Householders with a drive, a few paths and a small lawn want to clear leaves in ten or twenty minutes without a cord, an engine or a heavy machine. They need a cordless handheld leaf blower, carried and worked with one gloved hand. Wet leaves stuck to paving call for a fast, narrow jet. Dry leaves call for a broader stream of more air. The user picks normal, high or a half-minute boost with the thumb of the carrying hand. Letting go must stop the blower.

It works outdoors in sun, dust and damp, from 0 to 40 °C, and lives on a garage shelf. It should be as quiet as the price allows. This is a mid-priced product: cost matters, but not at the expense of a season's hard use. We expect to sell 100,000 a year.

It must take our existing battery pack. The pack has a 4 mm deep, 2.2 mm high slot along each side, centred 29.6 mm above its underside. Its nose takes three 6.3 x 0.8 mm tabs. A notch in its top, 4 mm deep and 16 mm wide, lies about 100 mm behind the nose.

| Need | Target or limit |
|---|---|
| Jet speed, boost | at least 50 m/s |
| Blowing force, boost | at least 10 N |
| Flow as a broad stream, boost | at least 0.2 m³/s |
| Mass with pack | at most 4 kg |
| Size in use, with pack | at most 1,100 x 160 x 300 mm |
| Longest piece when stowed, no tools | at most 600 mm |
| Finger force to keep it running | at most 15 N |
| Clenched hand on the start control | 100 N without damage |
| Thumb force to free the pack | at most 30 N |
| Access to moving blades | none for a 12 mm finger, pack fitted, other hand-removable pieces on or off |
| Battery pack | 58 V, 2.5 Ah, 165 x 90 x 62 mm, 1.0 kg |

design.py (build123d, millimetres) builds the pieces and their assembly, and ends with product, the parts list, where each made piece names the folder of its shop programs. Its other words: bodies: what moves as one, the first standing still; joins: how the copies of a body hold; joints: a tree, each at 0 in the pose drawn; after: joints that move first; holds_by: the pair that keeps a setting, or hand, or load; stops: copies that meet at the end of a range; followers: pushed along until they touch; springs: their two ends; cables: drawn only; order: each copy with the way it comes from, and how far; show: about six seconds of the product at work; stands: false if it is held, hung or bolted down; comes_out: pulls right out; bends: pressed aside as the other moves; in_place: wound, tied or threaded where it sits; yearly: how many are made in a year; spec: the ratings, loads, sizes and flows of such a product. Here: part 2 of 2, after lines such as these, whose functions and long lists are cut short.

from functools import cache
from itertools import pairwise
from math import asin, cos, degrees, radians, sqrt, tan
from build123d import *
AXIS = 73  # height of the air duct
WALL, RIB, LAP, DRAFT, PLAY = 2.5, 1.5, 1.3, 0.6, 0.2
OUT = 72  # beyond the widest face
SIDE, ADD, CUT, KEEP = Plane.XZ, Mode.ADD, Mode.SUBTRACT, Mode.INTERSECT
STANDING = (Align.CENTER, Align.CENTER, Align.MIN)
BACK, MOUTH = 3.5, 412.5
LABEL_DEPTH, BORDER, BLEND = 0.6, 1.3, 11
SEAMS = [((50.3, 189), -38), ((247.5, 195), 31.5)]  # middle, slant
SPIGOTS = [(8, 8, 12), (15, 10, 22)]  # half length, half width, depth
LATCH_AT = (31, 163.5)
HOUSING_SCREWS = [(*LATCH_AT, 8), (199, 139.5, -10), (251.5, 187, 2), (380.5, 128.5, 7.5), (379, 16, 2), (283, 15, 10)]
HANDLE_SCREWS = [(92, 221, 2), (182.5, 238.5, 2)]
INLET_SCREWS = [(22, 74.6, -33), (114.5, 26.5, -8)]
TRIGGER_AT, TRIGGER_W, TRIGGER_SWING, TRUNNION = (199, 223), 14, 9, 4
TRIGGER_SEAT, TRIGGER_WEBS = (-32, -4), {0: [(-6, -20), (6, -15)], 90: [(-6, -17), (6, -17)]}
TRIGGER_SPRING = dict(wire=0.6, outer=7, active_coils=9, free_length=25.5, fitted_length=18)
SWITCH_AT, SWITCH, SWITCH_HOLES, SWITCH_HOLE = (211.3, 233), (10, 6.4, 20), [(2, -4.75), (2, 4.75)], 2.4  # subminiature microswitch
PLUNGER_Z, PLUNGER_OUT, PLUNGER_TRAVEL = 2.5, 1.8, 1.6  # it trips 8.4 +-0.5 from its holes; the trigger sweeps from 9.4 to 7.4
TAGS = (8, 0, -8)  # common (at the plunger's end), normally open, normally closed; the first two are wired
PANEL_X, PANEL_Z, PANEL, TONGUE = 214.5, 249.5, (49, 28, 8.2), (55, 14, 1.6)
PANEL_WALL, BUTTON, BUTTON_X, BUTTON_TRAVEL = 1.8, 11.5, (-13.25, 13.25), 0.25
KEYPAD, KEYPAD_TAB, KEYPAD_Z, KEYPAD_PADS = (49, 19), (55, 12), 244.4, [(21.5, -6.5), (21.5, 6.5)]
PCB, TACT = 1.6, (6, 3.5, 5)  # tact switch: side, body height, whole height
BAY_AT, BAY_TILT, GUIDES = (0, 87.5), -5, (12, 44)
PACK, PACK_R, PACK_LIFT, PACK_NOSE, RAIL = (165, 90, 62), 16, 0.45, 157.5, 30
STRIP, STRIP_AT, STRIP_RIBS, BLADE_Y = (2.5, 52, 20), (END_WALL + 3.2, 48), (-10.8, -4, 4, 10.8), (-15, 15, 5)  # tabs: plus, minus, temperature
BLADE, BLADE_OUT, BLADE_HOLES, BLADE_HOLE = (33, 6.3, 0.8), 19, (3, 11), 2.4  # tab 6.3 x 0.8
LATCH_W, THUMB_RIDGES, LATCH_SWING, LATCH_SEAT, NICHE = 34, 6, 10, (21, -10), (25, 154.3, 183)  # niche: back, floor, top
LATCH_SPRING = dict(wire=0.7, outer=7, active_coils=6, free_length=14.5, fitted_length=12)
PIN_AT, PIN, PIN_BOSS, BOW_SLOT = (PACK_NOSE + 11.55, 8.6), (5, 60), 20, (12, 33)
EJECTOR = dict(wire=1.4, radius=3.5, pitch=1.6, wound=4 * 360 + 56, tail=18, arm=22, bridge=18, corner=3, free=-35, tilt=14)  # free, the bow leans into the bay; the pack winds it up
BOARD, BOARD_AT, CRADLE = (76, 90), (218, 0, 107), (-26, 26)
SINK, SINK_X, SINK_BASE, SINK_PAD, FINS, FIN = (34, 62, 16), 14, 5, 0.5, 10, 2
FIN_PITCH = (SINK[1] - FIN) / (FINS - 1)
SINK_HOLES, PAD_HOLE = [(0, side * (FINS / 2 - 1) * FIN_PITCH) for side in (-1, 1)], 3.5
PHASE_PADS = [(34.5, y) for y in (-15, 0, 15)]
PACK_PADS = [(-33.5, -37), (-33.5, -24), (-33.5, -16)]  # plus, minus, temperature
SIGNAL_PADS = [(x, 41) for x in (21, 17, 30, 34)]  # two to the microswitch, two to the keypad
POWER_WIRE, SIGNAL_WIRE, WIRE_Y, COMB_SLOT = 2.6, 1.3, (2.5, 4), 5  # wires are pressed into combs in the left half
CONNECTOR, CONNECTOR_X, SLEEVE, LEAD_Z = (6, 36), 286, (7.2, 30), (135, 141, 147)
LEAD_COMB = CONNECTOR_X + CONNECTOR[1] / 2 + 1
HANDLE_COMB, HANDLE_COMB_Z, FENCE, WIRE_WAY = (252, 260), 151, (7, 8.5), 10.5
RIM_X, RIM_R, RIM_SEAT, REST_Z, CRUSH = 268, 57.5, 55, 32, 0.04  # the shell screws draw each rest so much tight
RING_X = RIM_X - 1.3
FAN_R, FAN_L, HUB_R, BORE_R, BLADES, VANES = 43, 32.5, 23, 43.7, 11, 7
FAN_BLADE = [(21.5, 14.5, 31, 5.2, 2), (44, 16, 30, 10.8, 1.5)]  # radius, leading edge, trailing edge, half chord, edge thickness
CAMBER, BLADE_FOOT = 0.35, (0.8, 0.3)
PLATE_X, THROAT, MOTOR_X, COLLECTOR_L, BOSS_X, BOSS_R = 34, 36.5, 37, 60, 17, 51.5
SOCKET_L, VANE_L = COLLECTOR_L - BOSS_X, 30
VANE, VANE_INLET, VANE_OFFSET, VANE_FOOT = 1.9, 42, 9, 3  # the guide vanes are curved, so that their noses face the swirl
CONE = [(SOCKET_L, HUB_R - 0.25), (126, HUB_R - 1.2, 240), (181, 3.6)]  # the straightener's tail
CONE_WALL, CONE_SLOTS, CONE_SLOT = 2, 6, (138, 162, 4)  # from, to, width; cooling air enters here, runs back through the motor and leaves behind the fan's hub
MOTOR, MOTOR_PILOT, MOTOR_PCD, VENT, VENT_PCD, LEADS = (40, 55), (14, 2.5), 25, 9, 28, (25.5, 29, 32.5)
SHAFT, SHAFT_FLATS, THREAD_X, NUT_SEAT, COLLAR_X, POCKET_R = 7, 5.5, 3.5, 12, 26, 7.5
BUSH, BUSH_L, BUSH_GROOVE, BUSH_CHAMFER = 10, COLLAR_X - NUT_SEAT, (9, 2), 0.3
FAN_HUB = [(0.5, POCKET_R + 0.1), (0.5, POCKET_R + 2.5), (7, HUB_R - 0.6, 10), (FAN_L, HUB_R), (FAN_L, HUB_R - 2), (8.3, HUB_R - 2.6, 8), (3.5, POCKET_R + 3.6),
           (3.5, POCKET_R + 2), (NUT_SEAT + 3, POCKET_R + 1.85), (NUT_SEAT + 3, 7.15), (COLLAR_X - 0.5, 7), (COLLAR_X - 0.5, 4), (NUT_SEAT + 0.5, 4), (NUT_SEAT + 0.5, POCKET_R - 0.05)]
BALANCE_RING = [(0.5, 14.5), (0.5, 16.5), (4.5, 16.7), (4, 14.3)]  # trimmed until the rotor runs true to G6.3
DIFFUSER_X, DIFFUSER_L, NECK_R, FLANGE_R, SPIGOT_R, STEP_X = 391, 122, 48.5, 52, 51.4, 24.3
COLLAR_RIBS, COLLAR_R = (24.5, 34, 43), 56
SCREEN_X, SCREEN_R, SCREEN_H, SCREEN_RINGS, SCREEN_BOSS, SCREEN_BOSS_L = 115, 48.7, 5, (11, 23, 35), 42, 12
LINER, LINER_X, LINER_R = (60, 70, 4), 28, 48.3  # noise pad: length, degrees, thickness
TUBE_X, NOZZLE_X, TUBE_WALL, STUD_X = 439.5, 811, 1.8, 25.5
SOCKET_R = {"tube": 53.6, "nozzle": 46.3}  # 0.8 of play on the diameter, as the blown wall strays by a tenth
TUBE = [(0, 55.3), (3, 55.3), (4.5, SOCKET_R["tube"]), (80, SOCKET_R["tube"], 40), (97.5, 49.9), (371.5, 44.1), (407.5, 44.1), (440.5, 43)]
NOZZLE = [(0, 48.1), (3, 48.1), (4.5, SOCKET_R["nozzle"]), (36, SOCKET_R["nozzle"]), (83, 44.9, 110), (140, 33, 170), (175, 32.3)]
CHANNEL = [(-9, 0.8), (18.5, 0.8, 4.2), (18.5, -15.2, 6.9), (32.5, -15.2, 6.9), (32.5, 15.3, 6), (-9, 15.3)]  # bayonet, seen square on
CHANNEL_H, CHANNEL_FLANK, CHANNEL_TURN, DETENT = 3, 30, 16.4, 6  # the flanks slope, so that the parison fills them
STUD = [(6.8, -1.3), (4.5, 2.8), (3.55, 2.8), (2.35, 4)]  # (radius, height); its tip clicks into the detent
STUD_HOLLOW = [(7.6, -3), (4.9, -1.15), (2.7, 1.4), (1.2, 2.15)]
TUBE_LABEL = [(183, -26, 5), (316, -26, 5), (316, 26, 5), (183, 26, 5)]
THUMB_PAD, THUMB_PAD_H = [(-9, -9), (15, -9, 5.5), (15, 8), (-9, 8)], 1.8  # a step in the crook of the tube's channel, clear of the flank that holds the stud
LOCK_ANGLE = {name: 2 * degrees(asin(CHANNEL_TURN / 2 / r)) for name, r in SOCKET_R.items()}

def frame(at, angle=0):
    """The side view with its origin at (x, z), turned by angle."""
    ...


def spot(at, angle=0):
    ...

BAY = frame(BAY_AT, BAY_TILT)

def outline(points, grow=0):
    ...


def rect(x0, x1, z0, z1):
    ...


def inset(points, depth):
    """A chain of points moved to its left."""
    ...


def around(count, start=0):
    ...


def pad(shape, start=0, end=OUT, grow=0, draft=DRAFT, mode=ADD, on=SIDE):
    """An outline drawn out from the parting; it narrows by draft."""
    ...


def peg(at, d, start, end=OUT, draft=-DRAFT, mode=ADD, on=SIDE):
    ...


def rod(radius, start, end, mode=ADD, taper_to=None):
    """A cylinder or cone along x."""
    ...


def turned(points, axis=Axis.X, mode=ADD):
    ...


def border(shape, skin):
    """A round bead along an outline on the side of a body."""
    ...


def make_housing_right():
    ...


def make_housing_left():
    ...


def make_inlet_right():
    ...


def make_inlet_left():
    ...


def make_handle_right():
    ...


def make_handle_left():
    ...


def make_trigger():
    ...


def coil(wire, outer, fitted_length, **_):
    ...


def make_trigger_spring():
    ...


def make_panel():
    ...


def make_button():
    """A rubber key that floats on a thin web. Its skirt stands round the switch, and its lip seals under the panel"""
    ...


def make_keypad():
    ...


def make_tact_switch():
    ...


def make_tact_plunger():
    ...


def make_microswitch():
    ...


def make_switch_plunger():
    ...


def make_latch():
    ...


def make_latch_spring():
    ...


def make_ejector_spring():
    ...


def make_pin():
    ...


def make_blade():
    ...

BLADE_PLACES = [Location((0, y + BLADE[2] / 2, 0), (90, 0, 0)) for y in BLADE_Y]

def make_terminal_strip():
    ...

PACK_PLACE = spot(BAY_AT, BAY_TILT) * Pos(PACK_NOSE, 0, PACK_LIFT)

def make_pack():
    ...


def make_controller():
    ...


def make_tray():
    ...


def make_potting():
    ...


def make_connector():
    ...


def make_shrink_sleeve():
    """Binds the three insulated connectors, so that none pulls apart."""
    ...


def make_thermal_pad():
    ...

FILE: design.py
def make_heat_sink():
    long, wide, high = SINK
    with BuildPart() as part:
        with BuildSketch(Plane.YZ) as section:
            Rectangle(wide, high, align=(Align.CENTER, Align.MAX))
            with Locations((0, -high)), GridLocations(FIN_PITCH, 0, FINS - 1, 1):
                SlotOverall(2 * (high - SINK_BASE), FIN_PITCH - FIN, rotation=90, mode=CUT)
            fillet(section.vertices().group_by(Axis.Y)[0] + section.vertices().group_by(Axis.Y)[-1], 0.6)
        extrude(amount=long / 2, both=True)
        with Locations(SINK_HOLES):
            Hole(1.5)  # M3
    return part.part


# Fan unit

BOSSES = [turn * Pos(0, BOSS_R, 0) for turn in around(3)]
MOTOR_HOLES = [turn * Pos(0, MOTOR_PCD / 2, 0) for turn in around(4)]
VENTS = [turn * Pos(0, VENT_PCD / 2, 0) for turn in around(4, 45)]

def before_vane(side, wider, root):
    """All that lies upstream of a guide vane's hollow face (side -1), middle (0) or back (1). It reaches by root into hub and shroud."""
    nose, tail = Vector(THROAT, side * 0.7 - VANE_OFFSET), Vector(COLLECTOR_L, side * VANE / 2)
    knee = Vector(THROAT + VANE_OFFSET / tan(radians(VANE_INLET)) - side, tail.Y - 0.3)
    back = Wire.make_polygon([tail, (COLLECTOR_L, wider), (THROAT, wider + 1.5), nose], False)
    with BuildPart() as part:
        extrude(Face(Wire([Edge.make_bezier(nose, knee, tail), *back.edges()])), RIM_R, dir=(0, 0, 1))
        turned([(THROAT, HUB_R - root), (COLLECTOR_L, HUB_R + 0.25 - root), (COLLECTOR_L, BORE_R - 0.4 + root), (THROAT, BORE_R - 0.15 + root)], mode=KEEP)
    return part.part


def make_collector():
    end, pilot = COLLECTOR_L, MOTOR_PILOT[0] / 2 + 0.05
    vane = before_vane(-1, VANE_FOOT, 1) - before_vane(1, 2 * VANE_FOOT, -0.05)  # leaves a foot at each end, which gives hub and shroud their draft there
    with BuildPart() as part:
        with BuildSketch(Plane.YZ.offset(BOSS_X)), Locations((BOSS_R, 0)):
            Circle(2.9)
            Rectangle(6.5, RIB, align=(Align.MAX, Align.CENTER))
        extrude(amount=-BOSS_X)
        draft(part.faces().filter_by(Axis.X, reverse=True), Plane.YZ.offset(BOSS_X), DRAFT)
        add([turn * part.part for turn in around(len(BOSSES))[1:]])
        turned([(0, 0), (0, RIM_R), (WALL, RIM_R), (WALL, BORE_R + 2.65, 9.5), (end, BORE_R + 2.05), (end, 0)])
        turned([(-1, 0), (-1, RIM_R + 1), (0, RIM_R + 1), (0, BORE_R + 0.25, 12), (THROAT, BORE_R - 0.15), (end, BORE_R + 0.1), (end, 0)], mode=CUT)
        turned([(PLATE_X, pilot), (PLATE_X, HUB_R - 0.2), (THROAT, HUB_R), (end, HUB_R - 0.25), (end, HUB_R - 2.25), (MOTOR_X, HUB_R - 2.5), (MOTOR_X, pilot)])
        add([turn * vane for turn in around(VANES)])
        with Locations(BOSSES):
            rod(1.1, WALL, BOSS_X, CUT, 1.25)
        with Locations(MOTOR_HOLES):
            rod(1.7, PLATE_X, MOTOR_X, CUT)
        with Locations(VENTS):
            rod(VENT / 2, PLATE_X, MOTOR_X, CUT)
        with Locations(around(2)), Locations((0, RIM_R, 0)):  # notches for the housing's keys
            Box(8, 2 * (RIM_R - RIM_SEAT), RIB + 0.5, mode=CUT)
    return part.part


def make_straightener():
    step, end, (first, last, wide) = SOCKET_L + WALL, DIFFUSER_X + 7 - RIM_X - BOSS_X, CONE_SLOT
    vane = Pos(0, 0, HUB_R - 1.5) * outline([(SOCKET_L, -VANE / 2), (SOCKET_L + VANE_L, -0.55), (SOCKET_L + VANE_L, 0.55), (SOCKET_L, VANE / 2)])
    with BuildPart() as part:
        turned([(x, BORE_R + r) for x, r in ((0, 2.85), (SOCKET_L, 2.4), (SOCKET_L, 0.1), (end, 0.8), (end, 2.15), (step, 2.85), (step, 4.25), (0, 4.7))])
        turned([*CONE, *((x, r - CONE_WALL, *corner) for x, r, *corner in CONE[::-1])])
        with Locations(around(CONE_SLOTS)), Locations(((first + last) / 2, 0)):
            Box(last - first, wide, HUB_R, align=STANDING, mode=CUT)
        add([turn * Solid.extrude(vane, (0, 0, BORE_R - HUB_R + 3)) for turn in around(VANES)])  # they carry on the collector's vanes
        with BuildSketch(Plane.YZ), PolarLocations(BOSS_R, len(BOSSES)):
            Circle(4)
            Rectangle(4.8, 8, align=(Align.MAX, Align.CENTER))
            Circle(1.6, mode=CUT)
        extrude(amount=WALL)
        add(lead_slot(), mode=CUT)
    return part.part


def lead_slot():
    """Where the motor's leads leave the straightener."""
    end = MOTOR_X - BOSS_X + LEADS[-1] + 2.5
    return Solid.extrude(Pos(0, 0, HUB_R - 5) * outline([(-1, -2.1), (end, -1.7), (end, 1.7), (-1, 2.1)]), (0, 0, 32))


def behind_blade(side, wider):
    """All that lies downstream of a blade's rear face (side -1), middle (0) or front face (1). It grows wider toward its end."""
    sections = []
    for r, nose, tail, half, edge in FAN_BLADE:
        a, b, c = (Vector(nose + t * (tail - nose) + side * thick, y, r) for t, y, thick in ((0, half, edge / 2), (CAMBER, 0, edge), (1, -half, edge / 2)))
        sections.append(Wire([Edge.make_bezier(a, b, c), *Wire.make_polygon([c, (PLATE_X, -half - wider, r), (PLATE_X, half + wider, r), a], False).edges()]))
    return Solid.make_loft(sections)


def make_fan():
    with BuildPart() as part:
        add(behind_blade(-1, BLADE_FOOT[1]))
        with BuildPart(mode=CUT):  # leaves a foot under the blade, which gives the hub its draft there
            add(behind_blade(1, 2))
            rod(HUB_R + BLADE_FOOT[0], 0, PLATE_X, CUT, HUB_R + 0.1)
        rod(FAN_R, 0, FAN_L, KEEP)
        add([turn * part.part for turn in around(BLADES)[1:]])
        turned(FAN_HUB)
        turned(BALANCE_RING)
        add(BUSH_PLACE * make_bush(), mode=CUT)
    return part.part


BUSH_PLACE = Location((NUT_SEAT, 0, 0), (0, 90, 0))


def double_d(play=0):
    with BuildSketch(mode=Mode.PRIVATE) as sketch:
        Circle((SHAFT - play) / 2)
        Rectangle(SHAFT_FLATS - play, SHAFT + 1, mode=KEEP)
    return sketch.face()


def make_bush():
    """Knurled, and moulded into the fan. It takes the shaft's flats and the nut's clamp."""
    with BuildPart() as part:
        Cylinder(BUSH / 2, BUSH_L, align=STANDING)
        chamfer(part.edges().filter_by(GeomType.CIRCLE), BUSH_CHAMFER)
        turned(rect(BUSH_GROOVE[0] / 2, BUSH, (BUSH_L - BUSH_GROOVE[1]) / 2, (BUSH_L + BUSH_GROOVE[1]) / 2), Axis.Z, CUT)
        extrude(double_d(), BUSH_L, mode=CUT)
    return part.part

def make_plug():
    r = POCKET_R + 0.2
    with BuildPart() as part:
        turned([(-1.5, 0), (-0.5, r + 1.5), (0.5, r + 1.5), (0.5, r), (5, r), (6, r - 0.6), (6, r - 1.6), (1.3, r - 1.7), (0.5, 0)])
    return part.part


def make_motor():
    with BuildPart() as part:
        rod(MOTOR[0] / 2, 0, MOTOR[1])
        chamfer(part.edges().filter_by(GeomType.CIRCLE), 1)
        rod(MOTOR_PILOT[0] / 2, -MOTOR_PILOT[1], 0)
        with Locations([(x, 0, MOTOR[0] / 2) for x in LEADS]):
            Cylinder(1.5, 2)
        rod(SHAFT / 2 + 0.02, -MOTOR_PILOT[1], MOTOR[1] - 5, CUT)
        with Locations(MOTOR_HOLES):
            rod(1.5, 0, 7, CUT)
        with Locations(VENTS):  # air ways through the end shields and between the windings
            rod(VENT / 2, 0, MOTOR[1], CUT)
    return part.part


def make_motor_shaft():
    with BuildPart() as part:
        extrude(BUSH_PLACE * Pos(0, 0, 0.5) * double_d(0.02), BUSH_L)
        rod(2.5, THREAD_X, NUT_SEAT + 0.5)  # M5
        rod(5, COLLAR_X, MOTOR_X - MOTOR_PILOT[1] - 0.1)
        rod(SHAFT / 2, COLLAR_X, MOTOR_X + MOTOR[1] - 5.1)
    return part.part


# Diffuser, tube and nozzle

def studs(x, radius, profile, mode=ADD):
    stud = Solid.revolve(SIDE * outline([(0, profile[0][1]), *profile, (0, profile[-1][1])]), 360, Axis.Z)
    add([turn * Location((x, radius, 0), (-90, 0, 0)) * stud for turn in around(2)], mode=mode)


SCREEN_BOSSES = [Pos(0, 0, z) for z in (SCREEN_BOSS, -SCREEN_BOSS)]


def behind_bosses():
    """The room that runs back from the screen's bosses through the diffuser's neck."""
    return [place * Solid.make_cone(3.95, 3.1, SCREEN_X - SCREEN_BOSS_L - STEP_X, Plane.YZ.offset(STEP_X)) for place in SCREEN_BOSSES]

def make_diffuser():
    end, shoulder = DIFFUSER_L, MOUTH + PLAY - DIFFUSER_X
    ribs = [p for x in COLLAR_RIBS for p in ((x - 0.1, SPIGOT_R), (x + 0.2, COLLAR_R, 0.8), (x + WALL - 0.2, COLLAR_R, 0.8), (x + WALL + 0.1, SPIGOT_R))]
    with BuildPart() as part:
        for turn in around(2):  # webs of the screen's bosses
            extrude(turn * Pos(0, 0, SCREEN_BOSS + 2) * outline([(STEP_X - 1, -1.45), (SCREEN_X, -0.6), (SCREEN_X, 0.6), (STEP_X - 1, 1.45)]), 6)
        add(behind_bosses(), mode=CUT)
        rod(NECK_R - 2.3, 0, STEP_X, CUT)
        turned([(0, NECK_R - 2.25), (0.1, FLANGE_R), (WALL - 0.1, FLANGE_R), (WALL, NECK_R), (shoulder, NECK_R), (shoulder + 0.1, SPIGOT_R), *ribs,
                (end - 3, SPIGOT_R), (end, SPIGOT_R - 0.8), (end, SPIGOT_R - 2.3), (STEP_X, SPIGOT_R - 3.3), (STEP_X, NECK_R - 2.5)])
        with Locations(SCREEN_BOSSES):
            rod(3.05, SCREEN_X - SCREEN_BOSS_L, SCREEN_X, ADD, 2.9)
            rod(1.1, SCREEN_X - SCREEN_BOSS_L, SCREEN_X, CUT, 1.25)
        studs(TUBE_X + STUD_X - DIFFUSER_X, SPIGOT_R, STUD)
        studs(TUBE_X + STUD_X - DIFFUSER_X, SPIGOT_R, [(1.4, 0), (1.5, 5)], CUT)
        with Locations(around(2)), Locations((0, FLANGE_R, 0)):  # notches for the housing's keys
            Box(8, 6, RIB + 0.5, mode=CUT)
    return part.part


def make_screen():
    with BuildPart() as part:
        for r, half in (*((r, 0.7) for r in SCREEN_RINGS), (SCREEN_R - 1, 1)):
            turned([(0, r - half), (0, r + half), (SCREEN_H, r + half - 0.1), (SCREEN_H, r - half + 0.1)])
        for turn in around(3, 30):
            extrude(turn * outline([(0, -0.7), (SCREEN_H, -0.6), (SCREEN_H, 0.6), (0, 0.7)]), SCREEN_R - 1, both=True)
        with Locations(SCREEN_BOSSES):
            Box(2, 7, 12.8, align=(Align.MIN, Align.CENTER, Align.CENTER))
            rod(1.6, 0, 2, CUT)
    return part.part


def make_noise_pad():
    long, angle, thick = LINER
    with BuildPart() as part:
        revolve(SIDE * outline(rect(0, long, -LINER_R, thick - LINER_R)), Axis.X, angle)
    return part.part


def sleeve(profile, depth):
    """The round body inside a profile; it runs past both ends where it is a bore."""
    points = [(p.X, p.Y, *corner[2:]) for p, corner in zip(inset([Vector(p[:2]) for p in profile], -depth), profile)]
    start, end = profile[0][0] - (depth >= TUBE_WALL), profile[-1][0] + (depth >= TUBE_WALL)
    return Solid.revolve(SIDE * outline([(start, 0), (start, points[0][1]), *points[1:-1], (end, points[-1][1]), (end, 0)]), 360, Axis.X)


@cache
def duct(name, depth):
    """Tube or nozzle as a full body at a depth under its outer face, with the forms on both its sides."""
    profile, r = {"tube": TUBE, "nozzle": NOZZLE}[name], SOCKET_R[name]
    forms = [(CHANNEL, CHANNEL_H), (THUMB_PAD, THUMB_PAD_H)] if name == "tube" else [(CHANNEL, CHANNEL_H)]
    with BuildPart() as part:
        for shape, high in forms:
            with BuildPart() as form:
                pad(shape, r - 6, r + 5.2, 3.5 - depth / cos(radians(CHANNEL_FLANK)), CHANNEL_FLANK, on=SIDE.rotated((-LOCK_ANGLE[name] / 2, 0, 0)))
                add(Rot(180, 0, 0) * form.part)
                add(sleeve(profile, depth - high), mode=KEEP)
        add(sleeve(profile, depth))
        if name == "tube":
            studs(NOZZLE_X + STUD_X - TUBE_X, TUBE[-2][1], STUD_HOLLOW if depth else STUD)
        if name == "tube" and not depth:
            with Locations(around(2)):
                add(border(TUBE_LABEL, sleeve(profile, LABEL_DEPTH)))
    return part.part


def blown(name):
    with BuildPart() as part:
        add(duct(name, 0))
        add(duct(name, TUBE_WALL), mode=CUT)
        peg((STUD_X, 0), DETENT, -OUT, draft=0, mode=CUT)
    return part.part


def make_tube():
    return blown("tube")


def make_nozzle():
    return blown("nozzle")


# Standard parts

def make_screw(d, length, head, high):
    with BuildPart() as part:
        turned([(0, -length), (d / 3, -length), (d / 2, 1 - length), (d / 2, 0), (head / 2, 0), (head / 2, high, high / 2), (0, high)], Axis.Z)
    return part.part


def make_washer():
    return coil(wire=2.35, outer=10, fitted_length=1)


def make_nut():
    with BuildPart() as part:
        with BuildSketch():
            RegularPolygon(4, 6, major_radius=False)
        extrude(amount=4.7)
        Cylinder(3.7, 6.2, align=STANDING)
        Hole(2.5)
    return part.part


DUCT = Pos(RIM_X, 0, AXIS)
OUTLET = Pos(DIFFUSER_X, 0, AXIS)
SINK_PLACE = Pos(BOARD_AT) * Pos(SINK_X, 0, -SINK_PAD)
STRIP_PLACE = spot(BAY_AT, BAY_TILT) * spot(STRIP_AT)
PIN_PLACE = spot(BAY_AT, BAY_TILT) * spot(PIN_AT, -EJECTOR["tilt"])
FROM_RIGHT, FROM_BACK, FROM_FRONT = Rot(90, 0, 0), Rot(0, -90, 0), Rot(0, 90, 0)
KEYS = [Pos(PANEL_X + x, 0, KEYPAD_Z + PCB) for x in BUTTON_X]

if __name__ == "__main__":
    shell_screw, duct_screw, m3_screw = make_screw(3.9, 16, 7.4, 3.2), make_screw(2.9, 13, 5.5, 2.4), make_screw(3, 8, 5.6, 2.4)
    assembly = Compound(children=[
        Location() * make_housing_left(),  # Housing left-1
        Location() * make_housing_right(),  # Housing right-1
        Location() * make_inlet_left(),  # Air inlet left-1
        Location() * make_inlet_right(),  # Air inlet right-1
        Location() * make_handle_left(),  # Handle left-1
        Location() * make_handle_right(),  # Handle right-1
        *[Pos(x, -meet - WALL, z) * FROM_RIGHT * shell_screw for x, z, meet in HANDLE_SCREWS + HOUSING_SCREWS + INLET_SCREWS],  # Shell screw
        spot(TRIGGER_AT) * make_trigger(),  # Trigger-1
        spot(TRIGGER_AT) * spot(TRIGGER_SEAT) * make_trigger_spring(),  # Trigger spring-1
        spot(SWITCH_AT) * make_microswitch(),  # Microswitch-1
        spot(SWITCH_AT) * make_switch_plunger(),  # Microswitch plunger-1
        Pos(PANEL_X, 0, PANEL_Z) * make_panel(),  # Speed panel-1
        Pos(PANEL_X, 0, KEYPAD_Z) * make_keypad(),  # Button board-1
        *[key * make_tact_switch() for key in KEYS],  # Tact switch
        *[key * make_tact_plunger() for key in KEYS],  # Tact plunger
        *[key * Pos(0, 0, TACT[2]) * make_button() for key in KEYS],  # Button
        spot(LATCH_AT) * make_latch(),  # Battery latch-1
        spot(LATCH_AT) * spot(LATCH_SEAT) * make_latch_spring(),  # Latch spring-1
        PIN_PLACE * make_ejector_spring(),  # Ejector spring-1
        PIN_PLACE * Pos(0, PIN[1] / 2, 0) * FROM_RIGHT * make_pin(),  # Ejector pin-1
        STRIP_PLACE * make_terminal_strip(),  # Terminal strip-1
        *[STRIP_PLACE * place * make_blade() for place in BLADE_PLACES],  # Contact tab
        PACK_PLACE * make_pack(),  # Battery pack-1
        Pos(BOARD_AT) * make_controller(),  # Controller board-1
        SINK_PLACE * make_thermal_pad(),  # Thermal pad-1
        SINK_PLACE * make_heat_sink(),  # Heat sink-1
        *[SINK_PLACE * Pos(*hole, SINK_PAD + PCB) * m3_screw for hole in SINK_HOLES],  # Heat sink screw
        Pos(BOARD_AT) * make_tray(),  # Controller tray-1
        Pos(BOARD_AT) * make_potting(),  # Potting-1
        DUCT * make_collector(),  # Collector-1
        DUCT * Pos(MOTOR_X, 0, 0) * make_motor(),  # Motor-1
        DUCT * make_motor_shaft(),  # Motor shaft-1
        *[Pos(CONNECTOR_X, WIRE_Y[0], z) * make_connector() for z in LEAD_Z],  # Motor connector
        Pos(CONNECTOR_X, WIRE_Y[0], LEAD_Z[1]) * make_shrink_sleeve(),  # Shrink sleeve-1
        *[DUCT * hole * Pos(PLATE_X, 0, 0) * FROM_BACK * m3_screw for hole in MOTOR_HOLES],  # Motor screw
        DUCT * make_fan(),  # Fan-1
        DUCT * BUSH_PLACE * make_bush(),  # Fan bush-1
        DUCT * Pos(NUT_SEAT, 0, 0) * FROM_BACK * make_washer(),  # Fan washer-1
        DUCT * Pos(NUT_SEAT - 1, 0, 0) * FROM_BACK * make_nut(),  # Fan nut-1
        DUCT * make_plug(),  # Hub plug-1
        DUCT * Pos(BOSS_X, 0, 0) * make_straightener(),  # Straightener-1
        *[DUCT * boss * Pos(BOSS_X + WALL, 0, 0) * FROM_FRONT * duct_screw for boss in BOSSES],  # Duct screw
        OUTLET * make_diffuser(),  # Diffuser-1
        *[OUTLET * turn * Pos(LINER_X, 0, 0) * make_noise_pad() for turn in around(4, 45 - LINER[1] / 2)],  # Noise pad
        OUTLET * Pos(SCREEN_X, 0, 0) * make_screen(),  # Screen-1
        *[OUTLET * boss * Pos(SCREEN_X + 2, 0, 0) * FROM_FRONT * duct_screw for boss in SCREEN_BOSSES],  # Screen screw
        Pos(TUBE_X, 0, AXIS) * make_tube(),  # Blow tube-1
        Pos(NOZZLE_X, 0, AXIS) * make_nozzle(),  # Nozzle-1
    ])


def made(folder, material, finish, **more):
    return {"folder": folder, "material": material, "finish": finish, **more}


def copies(name, first, last):
    return [f"{name}-{k}" for k in range(first, last + 1)]


def put(what, way, travel, **more):
    return {"put": [what] if isinstance(what, str) else what, "from": way, "travel": travel, **more}


def bayonet(copy, name):
    return put(copy, FRONT, 80, turn={"at": [0, 0, AXIS], "axis": FRONT, "angle": LOCK_ANGLE[name]})


def lead(d, colour, pad_at, *through):
    """A wire from its pad on the controller."""
    start = Vector(BOARD_AT) + (*pad_at, PCB)
    return {"d": d, "finish": f"{colour} rubber", "through": [["frame", list(at), way] for at, way in ((start, UP), *through)]}


def to_the_motor(x, z):
    """From comb to comb through its own connector, and down into the duct."""
    over = [((run, WIRE_Y[0], z), FRONT) for run in (RING_X - 2, LEAD_COMB + 2)]
    return over + [((RIM_X + MOTOR_X + x, 0, AXIS + r), DOWN) for r in (BORE_R + 6, MOTOR[0] / 2 + 1)]


def up_the_handle(comb, x, y):
    """Through its comb and the front spigot, behind a fence."""
    on = frame(*SEAMS[1])
    return [((comb, y, HANDLE_COMB_Z), UP), *((on.from_local_coords((x, z, -y)), list(on.y_dir)) for z in (-SPIGOTS[1][2] - 2, 8))]


def spring(copy, body, pivot, seat, size):
    foot = (spot(pivot) * spot(seat)).position
    return {"copy": copy, "from": ["frame", foot + (0, 0, size["fitted_length"])], "to": [body, foot]}


RIGHT, FRONT, REAR, UP, DOWN = [0, -1, 0], [1, 0, 0], [-1, 0, 0], [0, 0, 1], [0, 0, -1]
SHELL, TRIM, DARK = "#d9dbdd plastic", "#b4b8bc plastic", "dark grey plastic"
MOTOR_NAME, SWITCH_NAME, TACT_NAME = "brushless motor 58 V 750 W 25200 rpm, through-ventilated", "subminiature microswitch 125 V 3 A", "tact switch 6 x 6 x 5"

product = {
    "name": "Cordless leaf blower",
    "yearly": 100000,
    "pieces": {
        "Housing left": made("housing_left", "ASA", SHELL),
        "Housing right": made("housing_right", "ASA", SHELL),
        "Air inlet left": made("inlet_left", "PP", TRIM),
        "Air inlet right": made("inlet_right", "PP", TRIM),
        "Handle left": made("handle_left", "ASA", SHELL),
        "Handle right": made("handle_right", "ASA", SHELL),
        "Trigger": made("trigger", "acetal (POM)", TRIM),
        "Trigger spring": made("trigger_spring", "spring steel", "steel"),
        "Speed panel": made("panel", "ASA", TRIM),
        "Button": made("button", "silicone", SHELL),
        "Button board": made("keypad", "FR4", "green plastic"),
        "Battery latch": made("latch", "acetal (POM)", TRIM),
        "Latch spring": made("latch_spring", "spring steel", "steel"),
        "Ejector spring": made("ejector_spring", "spring steel", "steel", flexible=True),
        "Terminal strip": made("terminal_strip", "PBT-GF30 V0", DARK),
        "Contact tab": made("blade", "brass C260", "tin"),
        "Controller board": made("controller", "FR4", "green plastic"),
        "Thermal pad": made("thermal_pad", "silicone", "grey rubber"),
        "Heat sink": made("heat_sink", "aluminium 6063-T6", "aluminium"),
        "Controller tray": made("tray", "PC-ABS V0", DARK),
        "Collector": made("collector", "PA6-GF30", DARK),
        "Fan": made("fan", "PA6-GF30", DARK),
        "Fan bush": made("bush", "brass C360", "brass"),
        "Hub plug": made("plug", "TPE", DARK),
        "Straightener": made("straightener", "PP-GF30", DARK),
        "Diffuser": made("diffuser", "ASA", SHELL),
        "Noise pad": made("noise_pad", "foam", "dark grey foam"),
        "Screen": made("screen", "PP", DARK),
        "Blow tube": made("tube", "HDPE", SHELL),
        "Nozzle": made("nozzle", "HDPE", SHELL),
        "Motor": {"bought": MOTOR_NAME, "material": "steel", "finish": "steel", "grams": 340, "threads": [
            {"male": False, "d": 3, "pitch": 0.5, "from": hole.position, "to": hole.position + (7, 0, 0)} for hole in MOTOR_HOLES]},
        "Motor shaft": {"bought": MOTOR_NAME, "material": "steel", "finish": "steel", "grams": 22, "threads": [
            {"male": True, "d": 5, "pitch": 0.8, "from": [NUT_SEAT + 0.5, 0, 0], "to": [THREAD_X, 0, 0]}]},
        "Motor connector": {"bought": "fully insulated bullet connector 4 mm 20 A, plug and socket", "material": "PA6", "finish": "blue plastic", "grams": 2},
        "Shrink sleeve": {"bought": "heat-shrink sleeve 19 x 30", "material": "LDPE", "finish": "black rubber", "grams": 0.8},
        "Potting": {"bought": "epoxy potting resin V0", "material": "resin", "finish": "black plastic", "grams": 60},
        "Battery pack": {"bought": "Li-ion battery pack 58 V 2.5 Ah with protection circuit and thermistor", "material": "ABS", "finish": TRIM, "grams": 1000},
        "Microswitch": {"bought": SWITCH_NAME, "material": "PBT-GF30", "finish": "black plastic", "grams": 2},
        "Microswitch plunger": {"bought": SWITCH_NAME, "material": "acetal (POM)", "finish": "red plastic", "grams": 0.1},
        "Tact switch": {"bought": TACT_NAME, "material": "PA6", "finish": "steel", "grams": 0.3},
        "Tact plunger": {"bought": TACT_NAME, "material": "PA6", "finish": "black plastic", "grams": 0.1},
        "Shell screw": {"bought": "TAPPING 3.9x16"},
        "Duct screw": {"bought": "TAPPING 2.9x13"},
        "Screen screw": {"bought": "TAPPING 2.9x13"},
        "Motor screw": {"bought": "ISO7045 M3x8"},
        "Heat sink screw": {"bought": "ISO7045 M3x8"},
        "Fan washer": {"bought": "ISO7089 M5"},
        "Fan nut": {"bought": "ISO7040 M5"},
        "Ejector pin": {"bought": "ISO2338 5x60"},
    },
    "bodies": {
        "frame": ["Housing left-1"],
        "rotor": ["Motor shaft-1", "Fan-1", "Fan bush-1", "Fan washer-1", "Fan nut-1", "Hub plug-1"],
        "trigger": ["Trigger-1"],
        "plunger": ["Microswitch plunger-1"],
        "speed button": ["Button-1", "Tact plunger-1"],
        "turbo button": ["Button-2", "Tact plunger-2"],
        "latch": ["Battery latch-1"],
        "pack": ["Battery pack-1"],
    },
    "joins": [
        ["Hub plug-1", "Fan-1", "press"],
        ["Fan-1", "Fan bush-1", "overmould"],
        *[["Potting-1", copy, "glue"] for copy in ("Controller board-1", "Controller tray-1")],
        ["Blow tube-1", "Diffuser-1", "snap"],
        ["Nozzle-1", "Blow tube-1", "snap"],
        *[[f"Air inlet {side}-1", f"Housing {side}-1", "snap"] for side in ("left", "right")],
        *[[pad_copy, "Diffuser-1", "glue"] for pad_copy in copies("Noise pad", 1, 4)],
        *[["Terminal strip-1", tab, "overmould"] for tab in copies("Contact tab", 1, 3)],
        *[[switch, "Button board-1", "solder"] for switch in copies("Tact switch", 1, 2)],
    ],

    "joints": [
        {"name": "fan", "type": "hinge", "on": "frame", "moves": "rotor", "at": [RIM_X + MOTOR_X, 0, AXIS], "axis": REAR},
        {"name": "trigger", "type": "hinge", "on": "frame", "moves": "trigger", "at": spot(TRIGGER_AT).position, "axis": [0, 1, 0], "range": [0, TRIGGER_SWING]},
        {"name": "switch", "type": "slide", "on": "frame", "moves": "plunger", "at": spot(SWITCH_AT).position + (-SWITCH[0] / 2, 0, PLUNGER_Z), "axis": FRONT,
         "range": [0, PLUNGER_TRAVEL]},
        *[{"name": name, "type": "slide", "on": "frame", "moves": f"{name} button", "at": key.position, "axis": DOWN, "range": [0, BUTTON_TRAVEL]}
          for name, key in zip(("speed", "turbo"), KEYS)],
        {"name": "latch", "type": "hinge", "on": "frame", "moves": "latch", "at": spot(LATCH_AT).position, "axis": RIGHT, "range": [0, LATCH_SWING]},
        {"name": "pack", "type": "slide", "on": "frame", "moves": "pack", "at": PACK_PLACE.position, "axis": -BAY.x_dir, "range": [0, PACK[0]],
         "after": {"latch": LATCH_SWING}, "comes_out": True, "holds_by": ["Battery latch-1", "Battery pack-1"]},
    ],
    "stops": [
        *[{"joint": "trigger", "at": at, "between": ["Trigger-1", "Handle left-1"]} for at in (0, TRIGGER_SWING)],
        *[{"joint": "latch", "at": at, "between": ["Battery latch-1", "Housing left-1"]} for at in (0, LATCH_SWING)],
        {"joint": "pack", "at": 0, "between": ["Battery pack-1", "Housing left-1"]},
    ],
    "followers": [{"joint": "switch", "between": ["Microswitch plunger-1", "Trigger-1"], "toward": -1}],
    "bends": [["Ejector spring-1", "Battery pack-1"]],
    "springs": [spring("Trigger spring-1", "trigger", TRIGGER_AT, TRIGGER_SEAT, TRIGGER_SPRING), spring("Latch spring-1", "latch", LATCH_AT, LATCH_SEAT, LATCH_SPRING)],

    "cables": [
        *[lead(d, colour, at, ((STRIP_PLACE * Pos(BLADE_HOLES[1], y, BLADE[1] / 2)).position, DOWN))
          for d, colour, at, y in zip((POWER_WIRE, POWER_WIRE, SIGNAL_WIRE), ("red", "black", "white"), PACK_PADS, BLADE_Y)],
        *[lead(POWER_WIRE, colour, at, *to_the_motor(x, z)) for colour, at, x, z in zip(("blue", "yellow", "green"), PHASE_PADS, LEADS, LEAD_Z)],
        *[lead(SIGNAL_WIRE, "orange", at, *up_the_handle(HANDLE_COMB[0], -WIRE_WAY, y), (spot(SWITCH_AT).position + (SWITCH[0] / 2 + 3.5, 0, z), REAR))
          for at, y, z in zip(SIGNAL_PADS[:2], WIRE_Y, TAGS)],
        *[lead(SIGNAL_WIRE, "grey", at, *up_the_handle(HANDLE_COMB[1], WIRE_WAY, y), (Vector(PANEL_X, 0, KEYPAD_Z) + end, UP))
          for at, y, end in zip(SIGNAL_PADS[2:], WIRE_Y, KEYPAD_PADS)],
    ],
    "order": [
        {"group": "outlet", "steps": [
            {"put": ["Diffuser-1"]},
            put(copies("Noise pad", 1, 4), FRONT, 100),
            put("Screen-1", FRONT, 15),
            put(copies("Screen screw", 1, 2), FRONT, 25)]},
        {"group": "fan", "steps": [{"put": ["Fan bush-1"]}, put("Fan-1", REAR, 30)]},
        {"group": "fan unit", "steps": [
            {"put": ["Collector-1"]},
            put(["Motor-1", "Motor shaft-1"], FRONT, 50),
            put(copies("Motor screw", 1, 4), REAR, 45),
            *[put(copy, REAR, 40) for copy in ("@fan", "Fan washer-1", "Fan nut-1", "Hub plug-1")],
            put("Straightener-1", FRONT, 70),
            put(copies("Duct screw", 1, 3), FRONT, 20),
            put("@outlet", FRONT, 80)]},
        {"group": "panel", "steps": [{"put": ["Speed panel-1"]}, put(copies("Button", 1, 2), DOWN, 15)]},
        {"group": "keypad", "steps": [
            {"put": ["Button board-1"]},
            *[put([f"Tact switch-{k}", f"Tact plunger-{k}"], UP, 10) for k in (1, 2)],
            put("@panel", UP, 10)]},
        {"group": "handle", "steps": [
            {"put": ["Handle left-1"]},
            *[put(what, RIGHT, 35) for what in (["Microswitch-1", "Microswitch plunger-1"], "Trigger-1", "Trigger spring-1", "@keypad", "Handle right-1",
                                                copies("Shell screw", 1, 2))]]},
        {"group": "controller", "steps": [
            {"put": ["Heat sink-1"]},
            *[put(what, UP, 15) for what in ("Thermal pad-1", "Controller board-1", copies("Heat sink screw", 1, 2))],
            put("Controller tray-1", DOWN, 30),
            {"put": ["Potting-1"], "in_place": "poured"}]},
        {"group": "connectors", "steps": [{"put": ["Shrink sleeve-1"]}, *[put(copy, FRONT, 40) for copy in copies("Motor connector", 1, 3)]]},
        {"group": "terminals", "steps": [{"put": copies("Contact tab", 1, 3)}, put("Terminal strip-1", FRONT, 20)]},
        {"put": ["Housing left-1"]},
        *[put(what, RIGHT, 110) for what in ("@fan unit", "@controller", "@connectors", "@terminals", "Ejector pin-1", "Ejector spring-1", "Battery latch-1", "Latch spring-1", "@handle",
                                             "Housing right-1", copies("Shell screw", 3, 8))],
        put("Air inlet left-1", [0, 1, 0], 80),
        put("Air inlet right-1", RIGHT, 110),
        put(copies("Shell screw", 9, 10), RIGHT, 120),
        bayonet("Blow tube-1", "tube"),
        bayonet("Nozzle-1", "nozzle"),
        put("Battery pack-1", -BAY.x_dir, PACK[0] + 5),
    ],
    "show": [
        {"move": {"trigger": TRIGGER_SWING}, "seconds": 0.4},
        {"move": {"fan": 360}, "seconds": 0.6, "steady": True},
        {"move": {"speed": BUTTON_TRAVEL, "fan": 480}, "seconds": 0.2, "steady": True},
        {"move": {"speed": 0, "fan": 1080}, "seconds": 0.7, "steady": True},
        {"move": {"turbo": BUTTON_TRAVEL, "fan": 1260}, "seconds": 0.2, "steady": True},
        {"move": {"turbo": 0, "fan": 2880}, "seconds": 1.1, "steady": True},
        {"move": {"trigger": 0, "fan": 3240}, "seconds": 0.5},
        {"move": {"latch": LATCH_SWING}, "seconds": 0.3},
        {"move": {"pack": 110}, "seconds": 0.9},
        {"move": {"pack": 0}, "seconds": 0.9},
        {"move": {"latch": 0}, "seconds": 0.2},
    ],
    "stands": False,
    "spec": {
        "size": [986, 137, 251], "grams": 3400, "volts": 58, "watts": 750,
        "flows": [{"of": "air", "bar": 0.02, "in": [185, -55, 45], "out": [980, 0, AXIS]}],
        "work": [{"drive": "trigger", "by": "finger", "out": "switch", "travel": 1.4, "newtons": 1.5}],
        "loads": [{"joint": "fan", "newton_metres": 0.28}],
    },
}
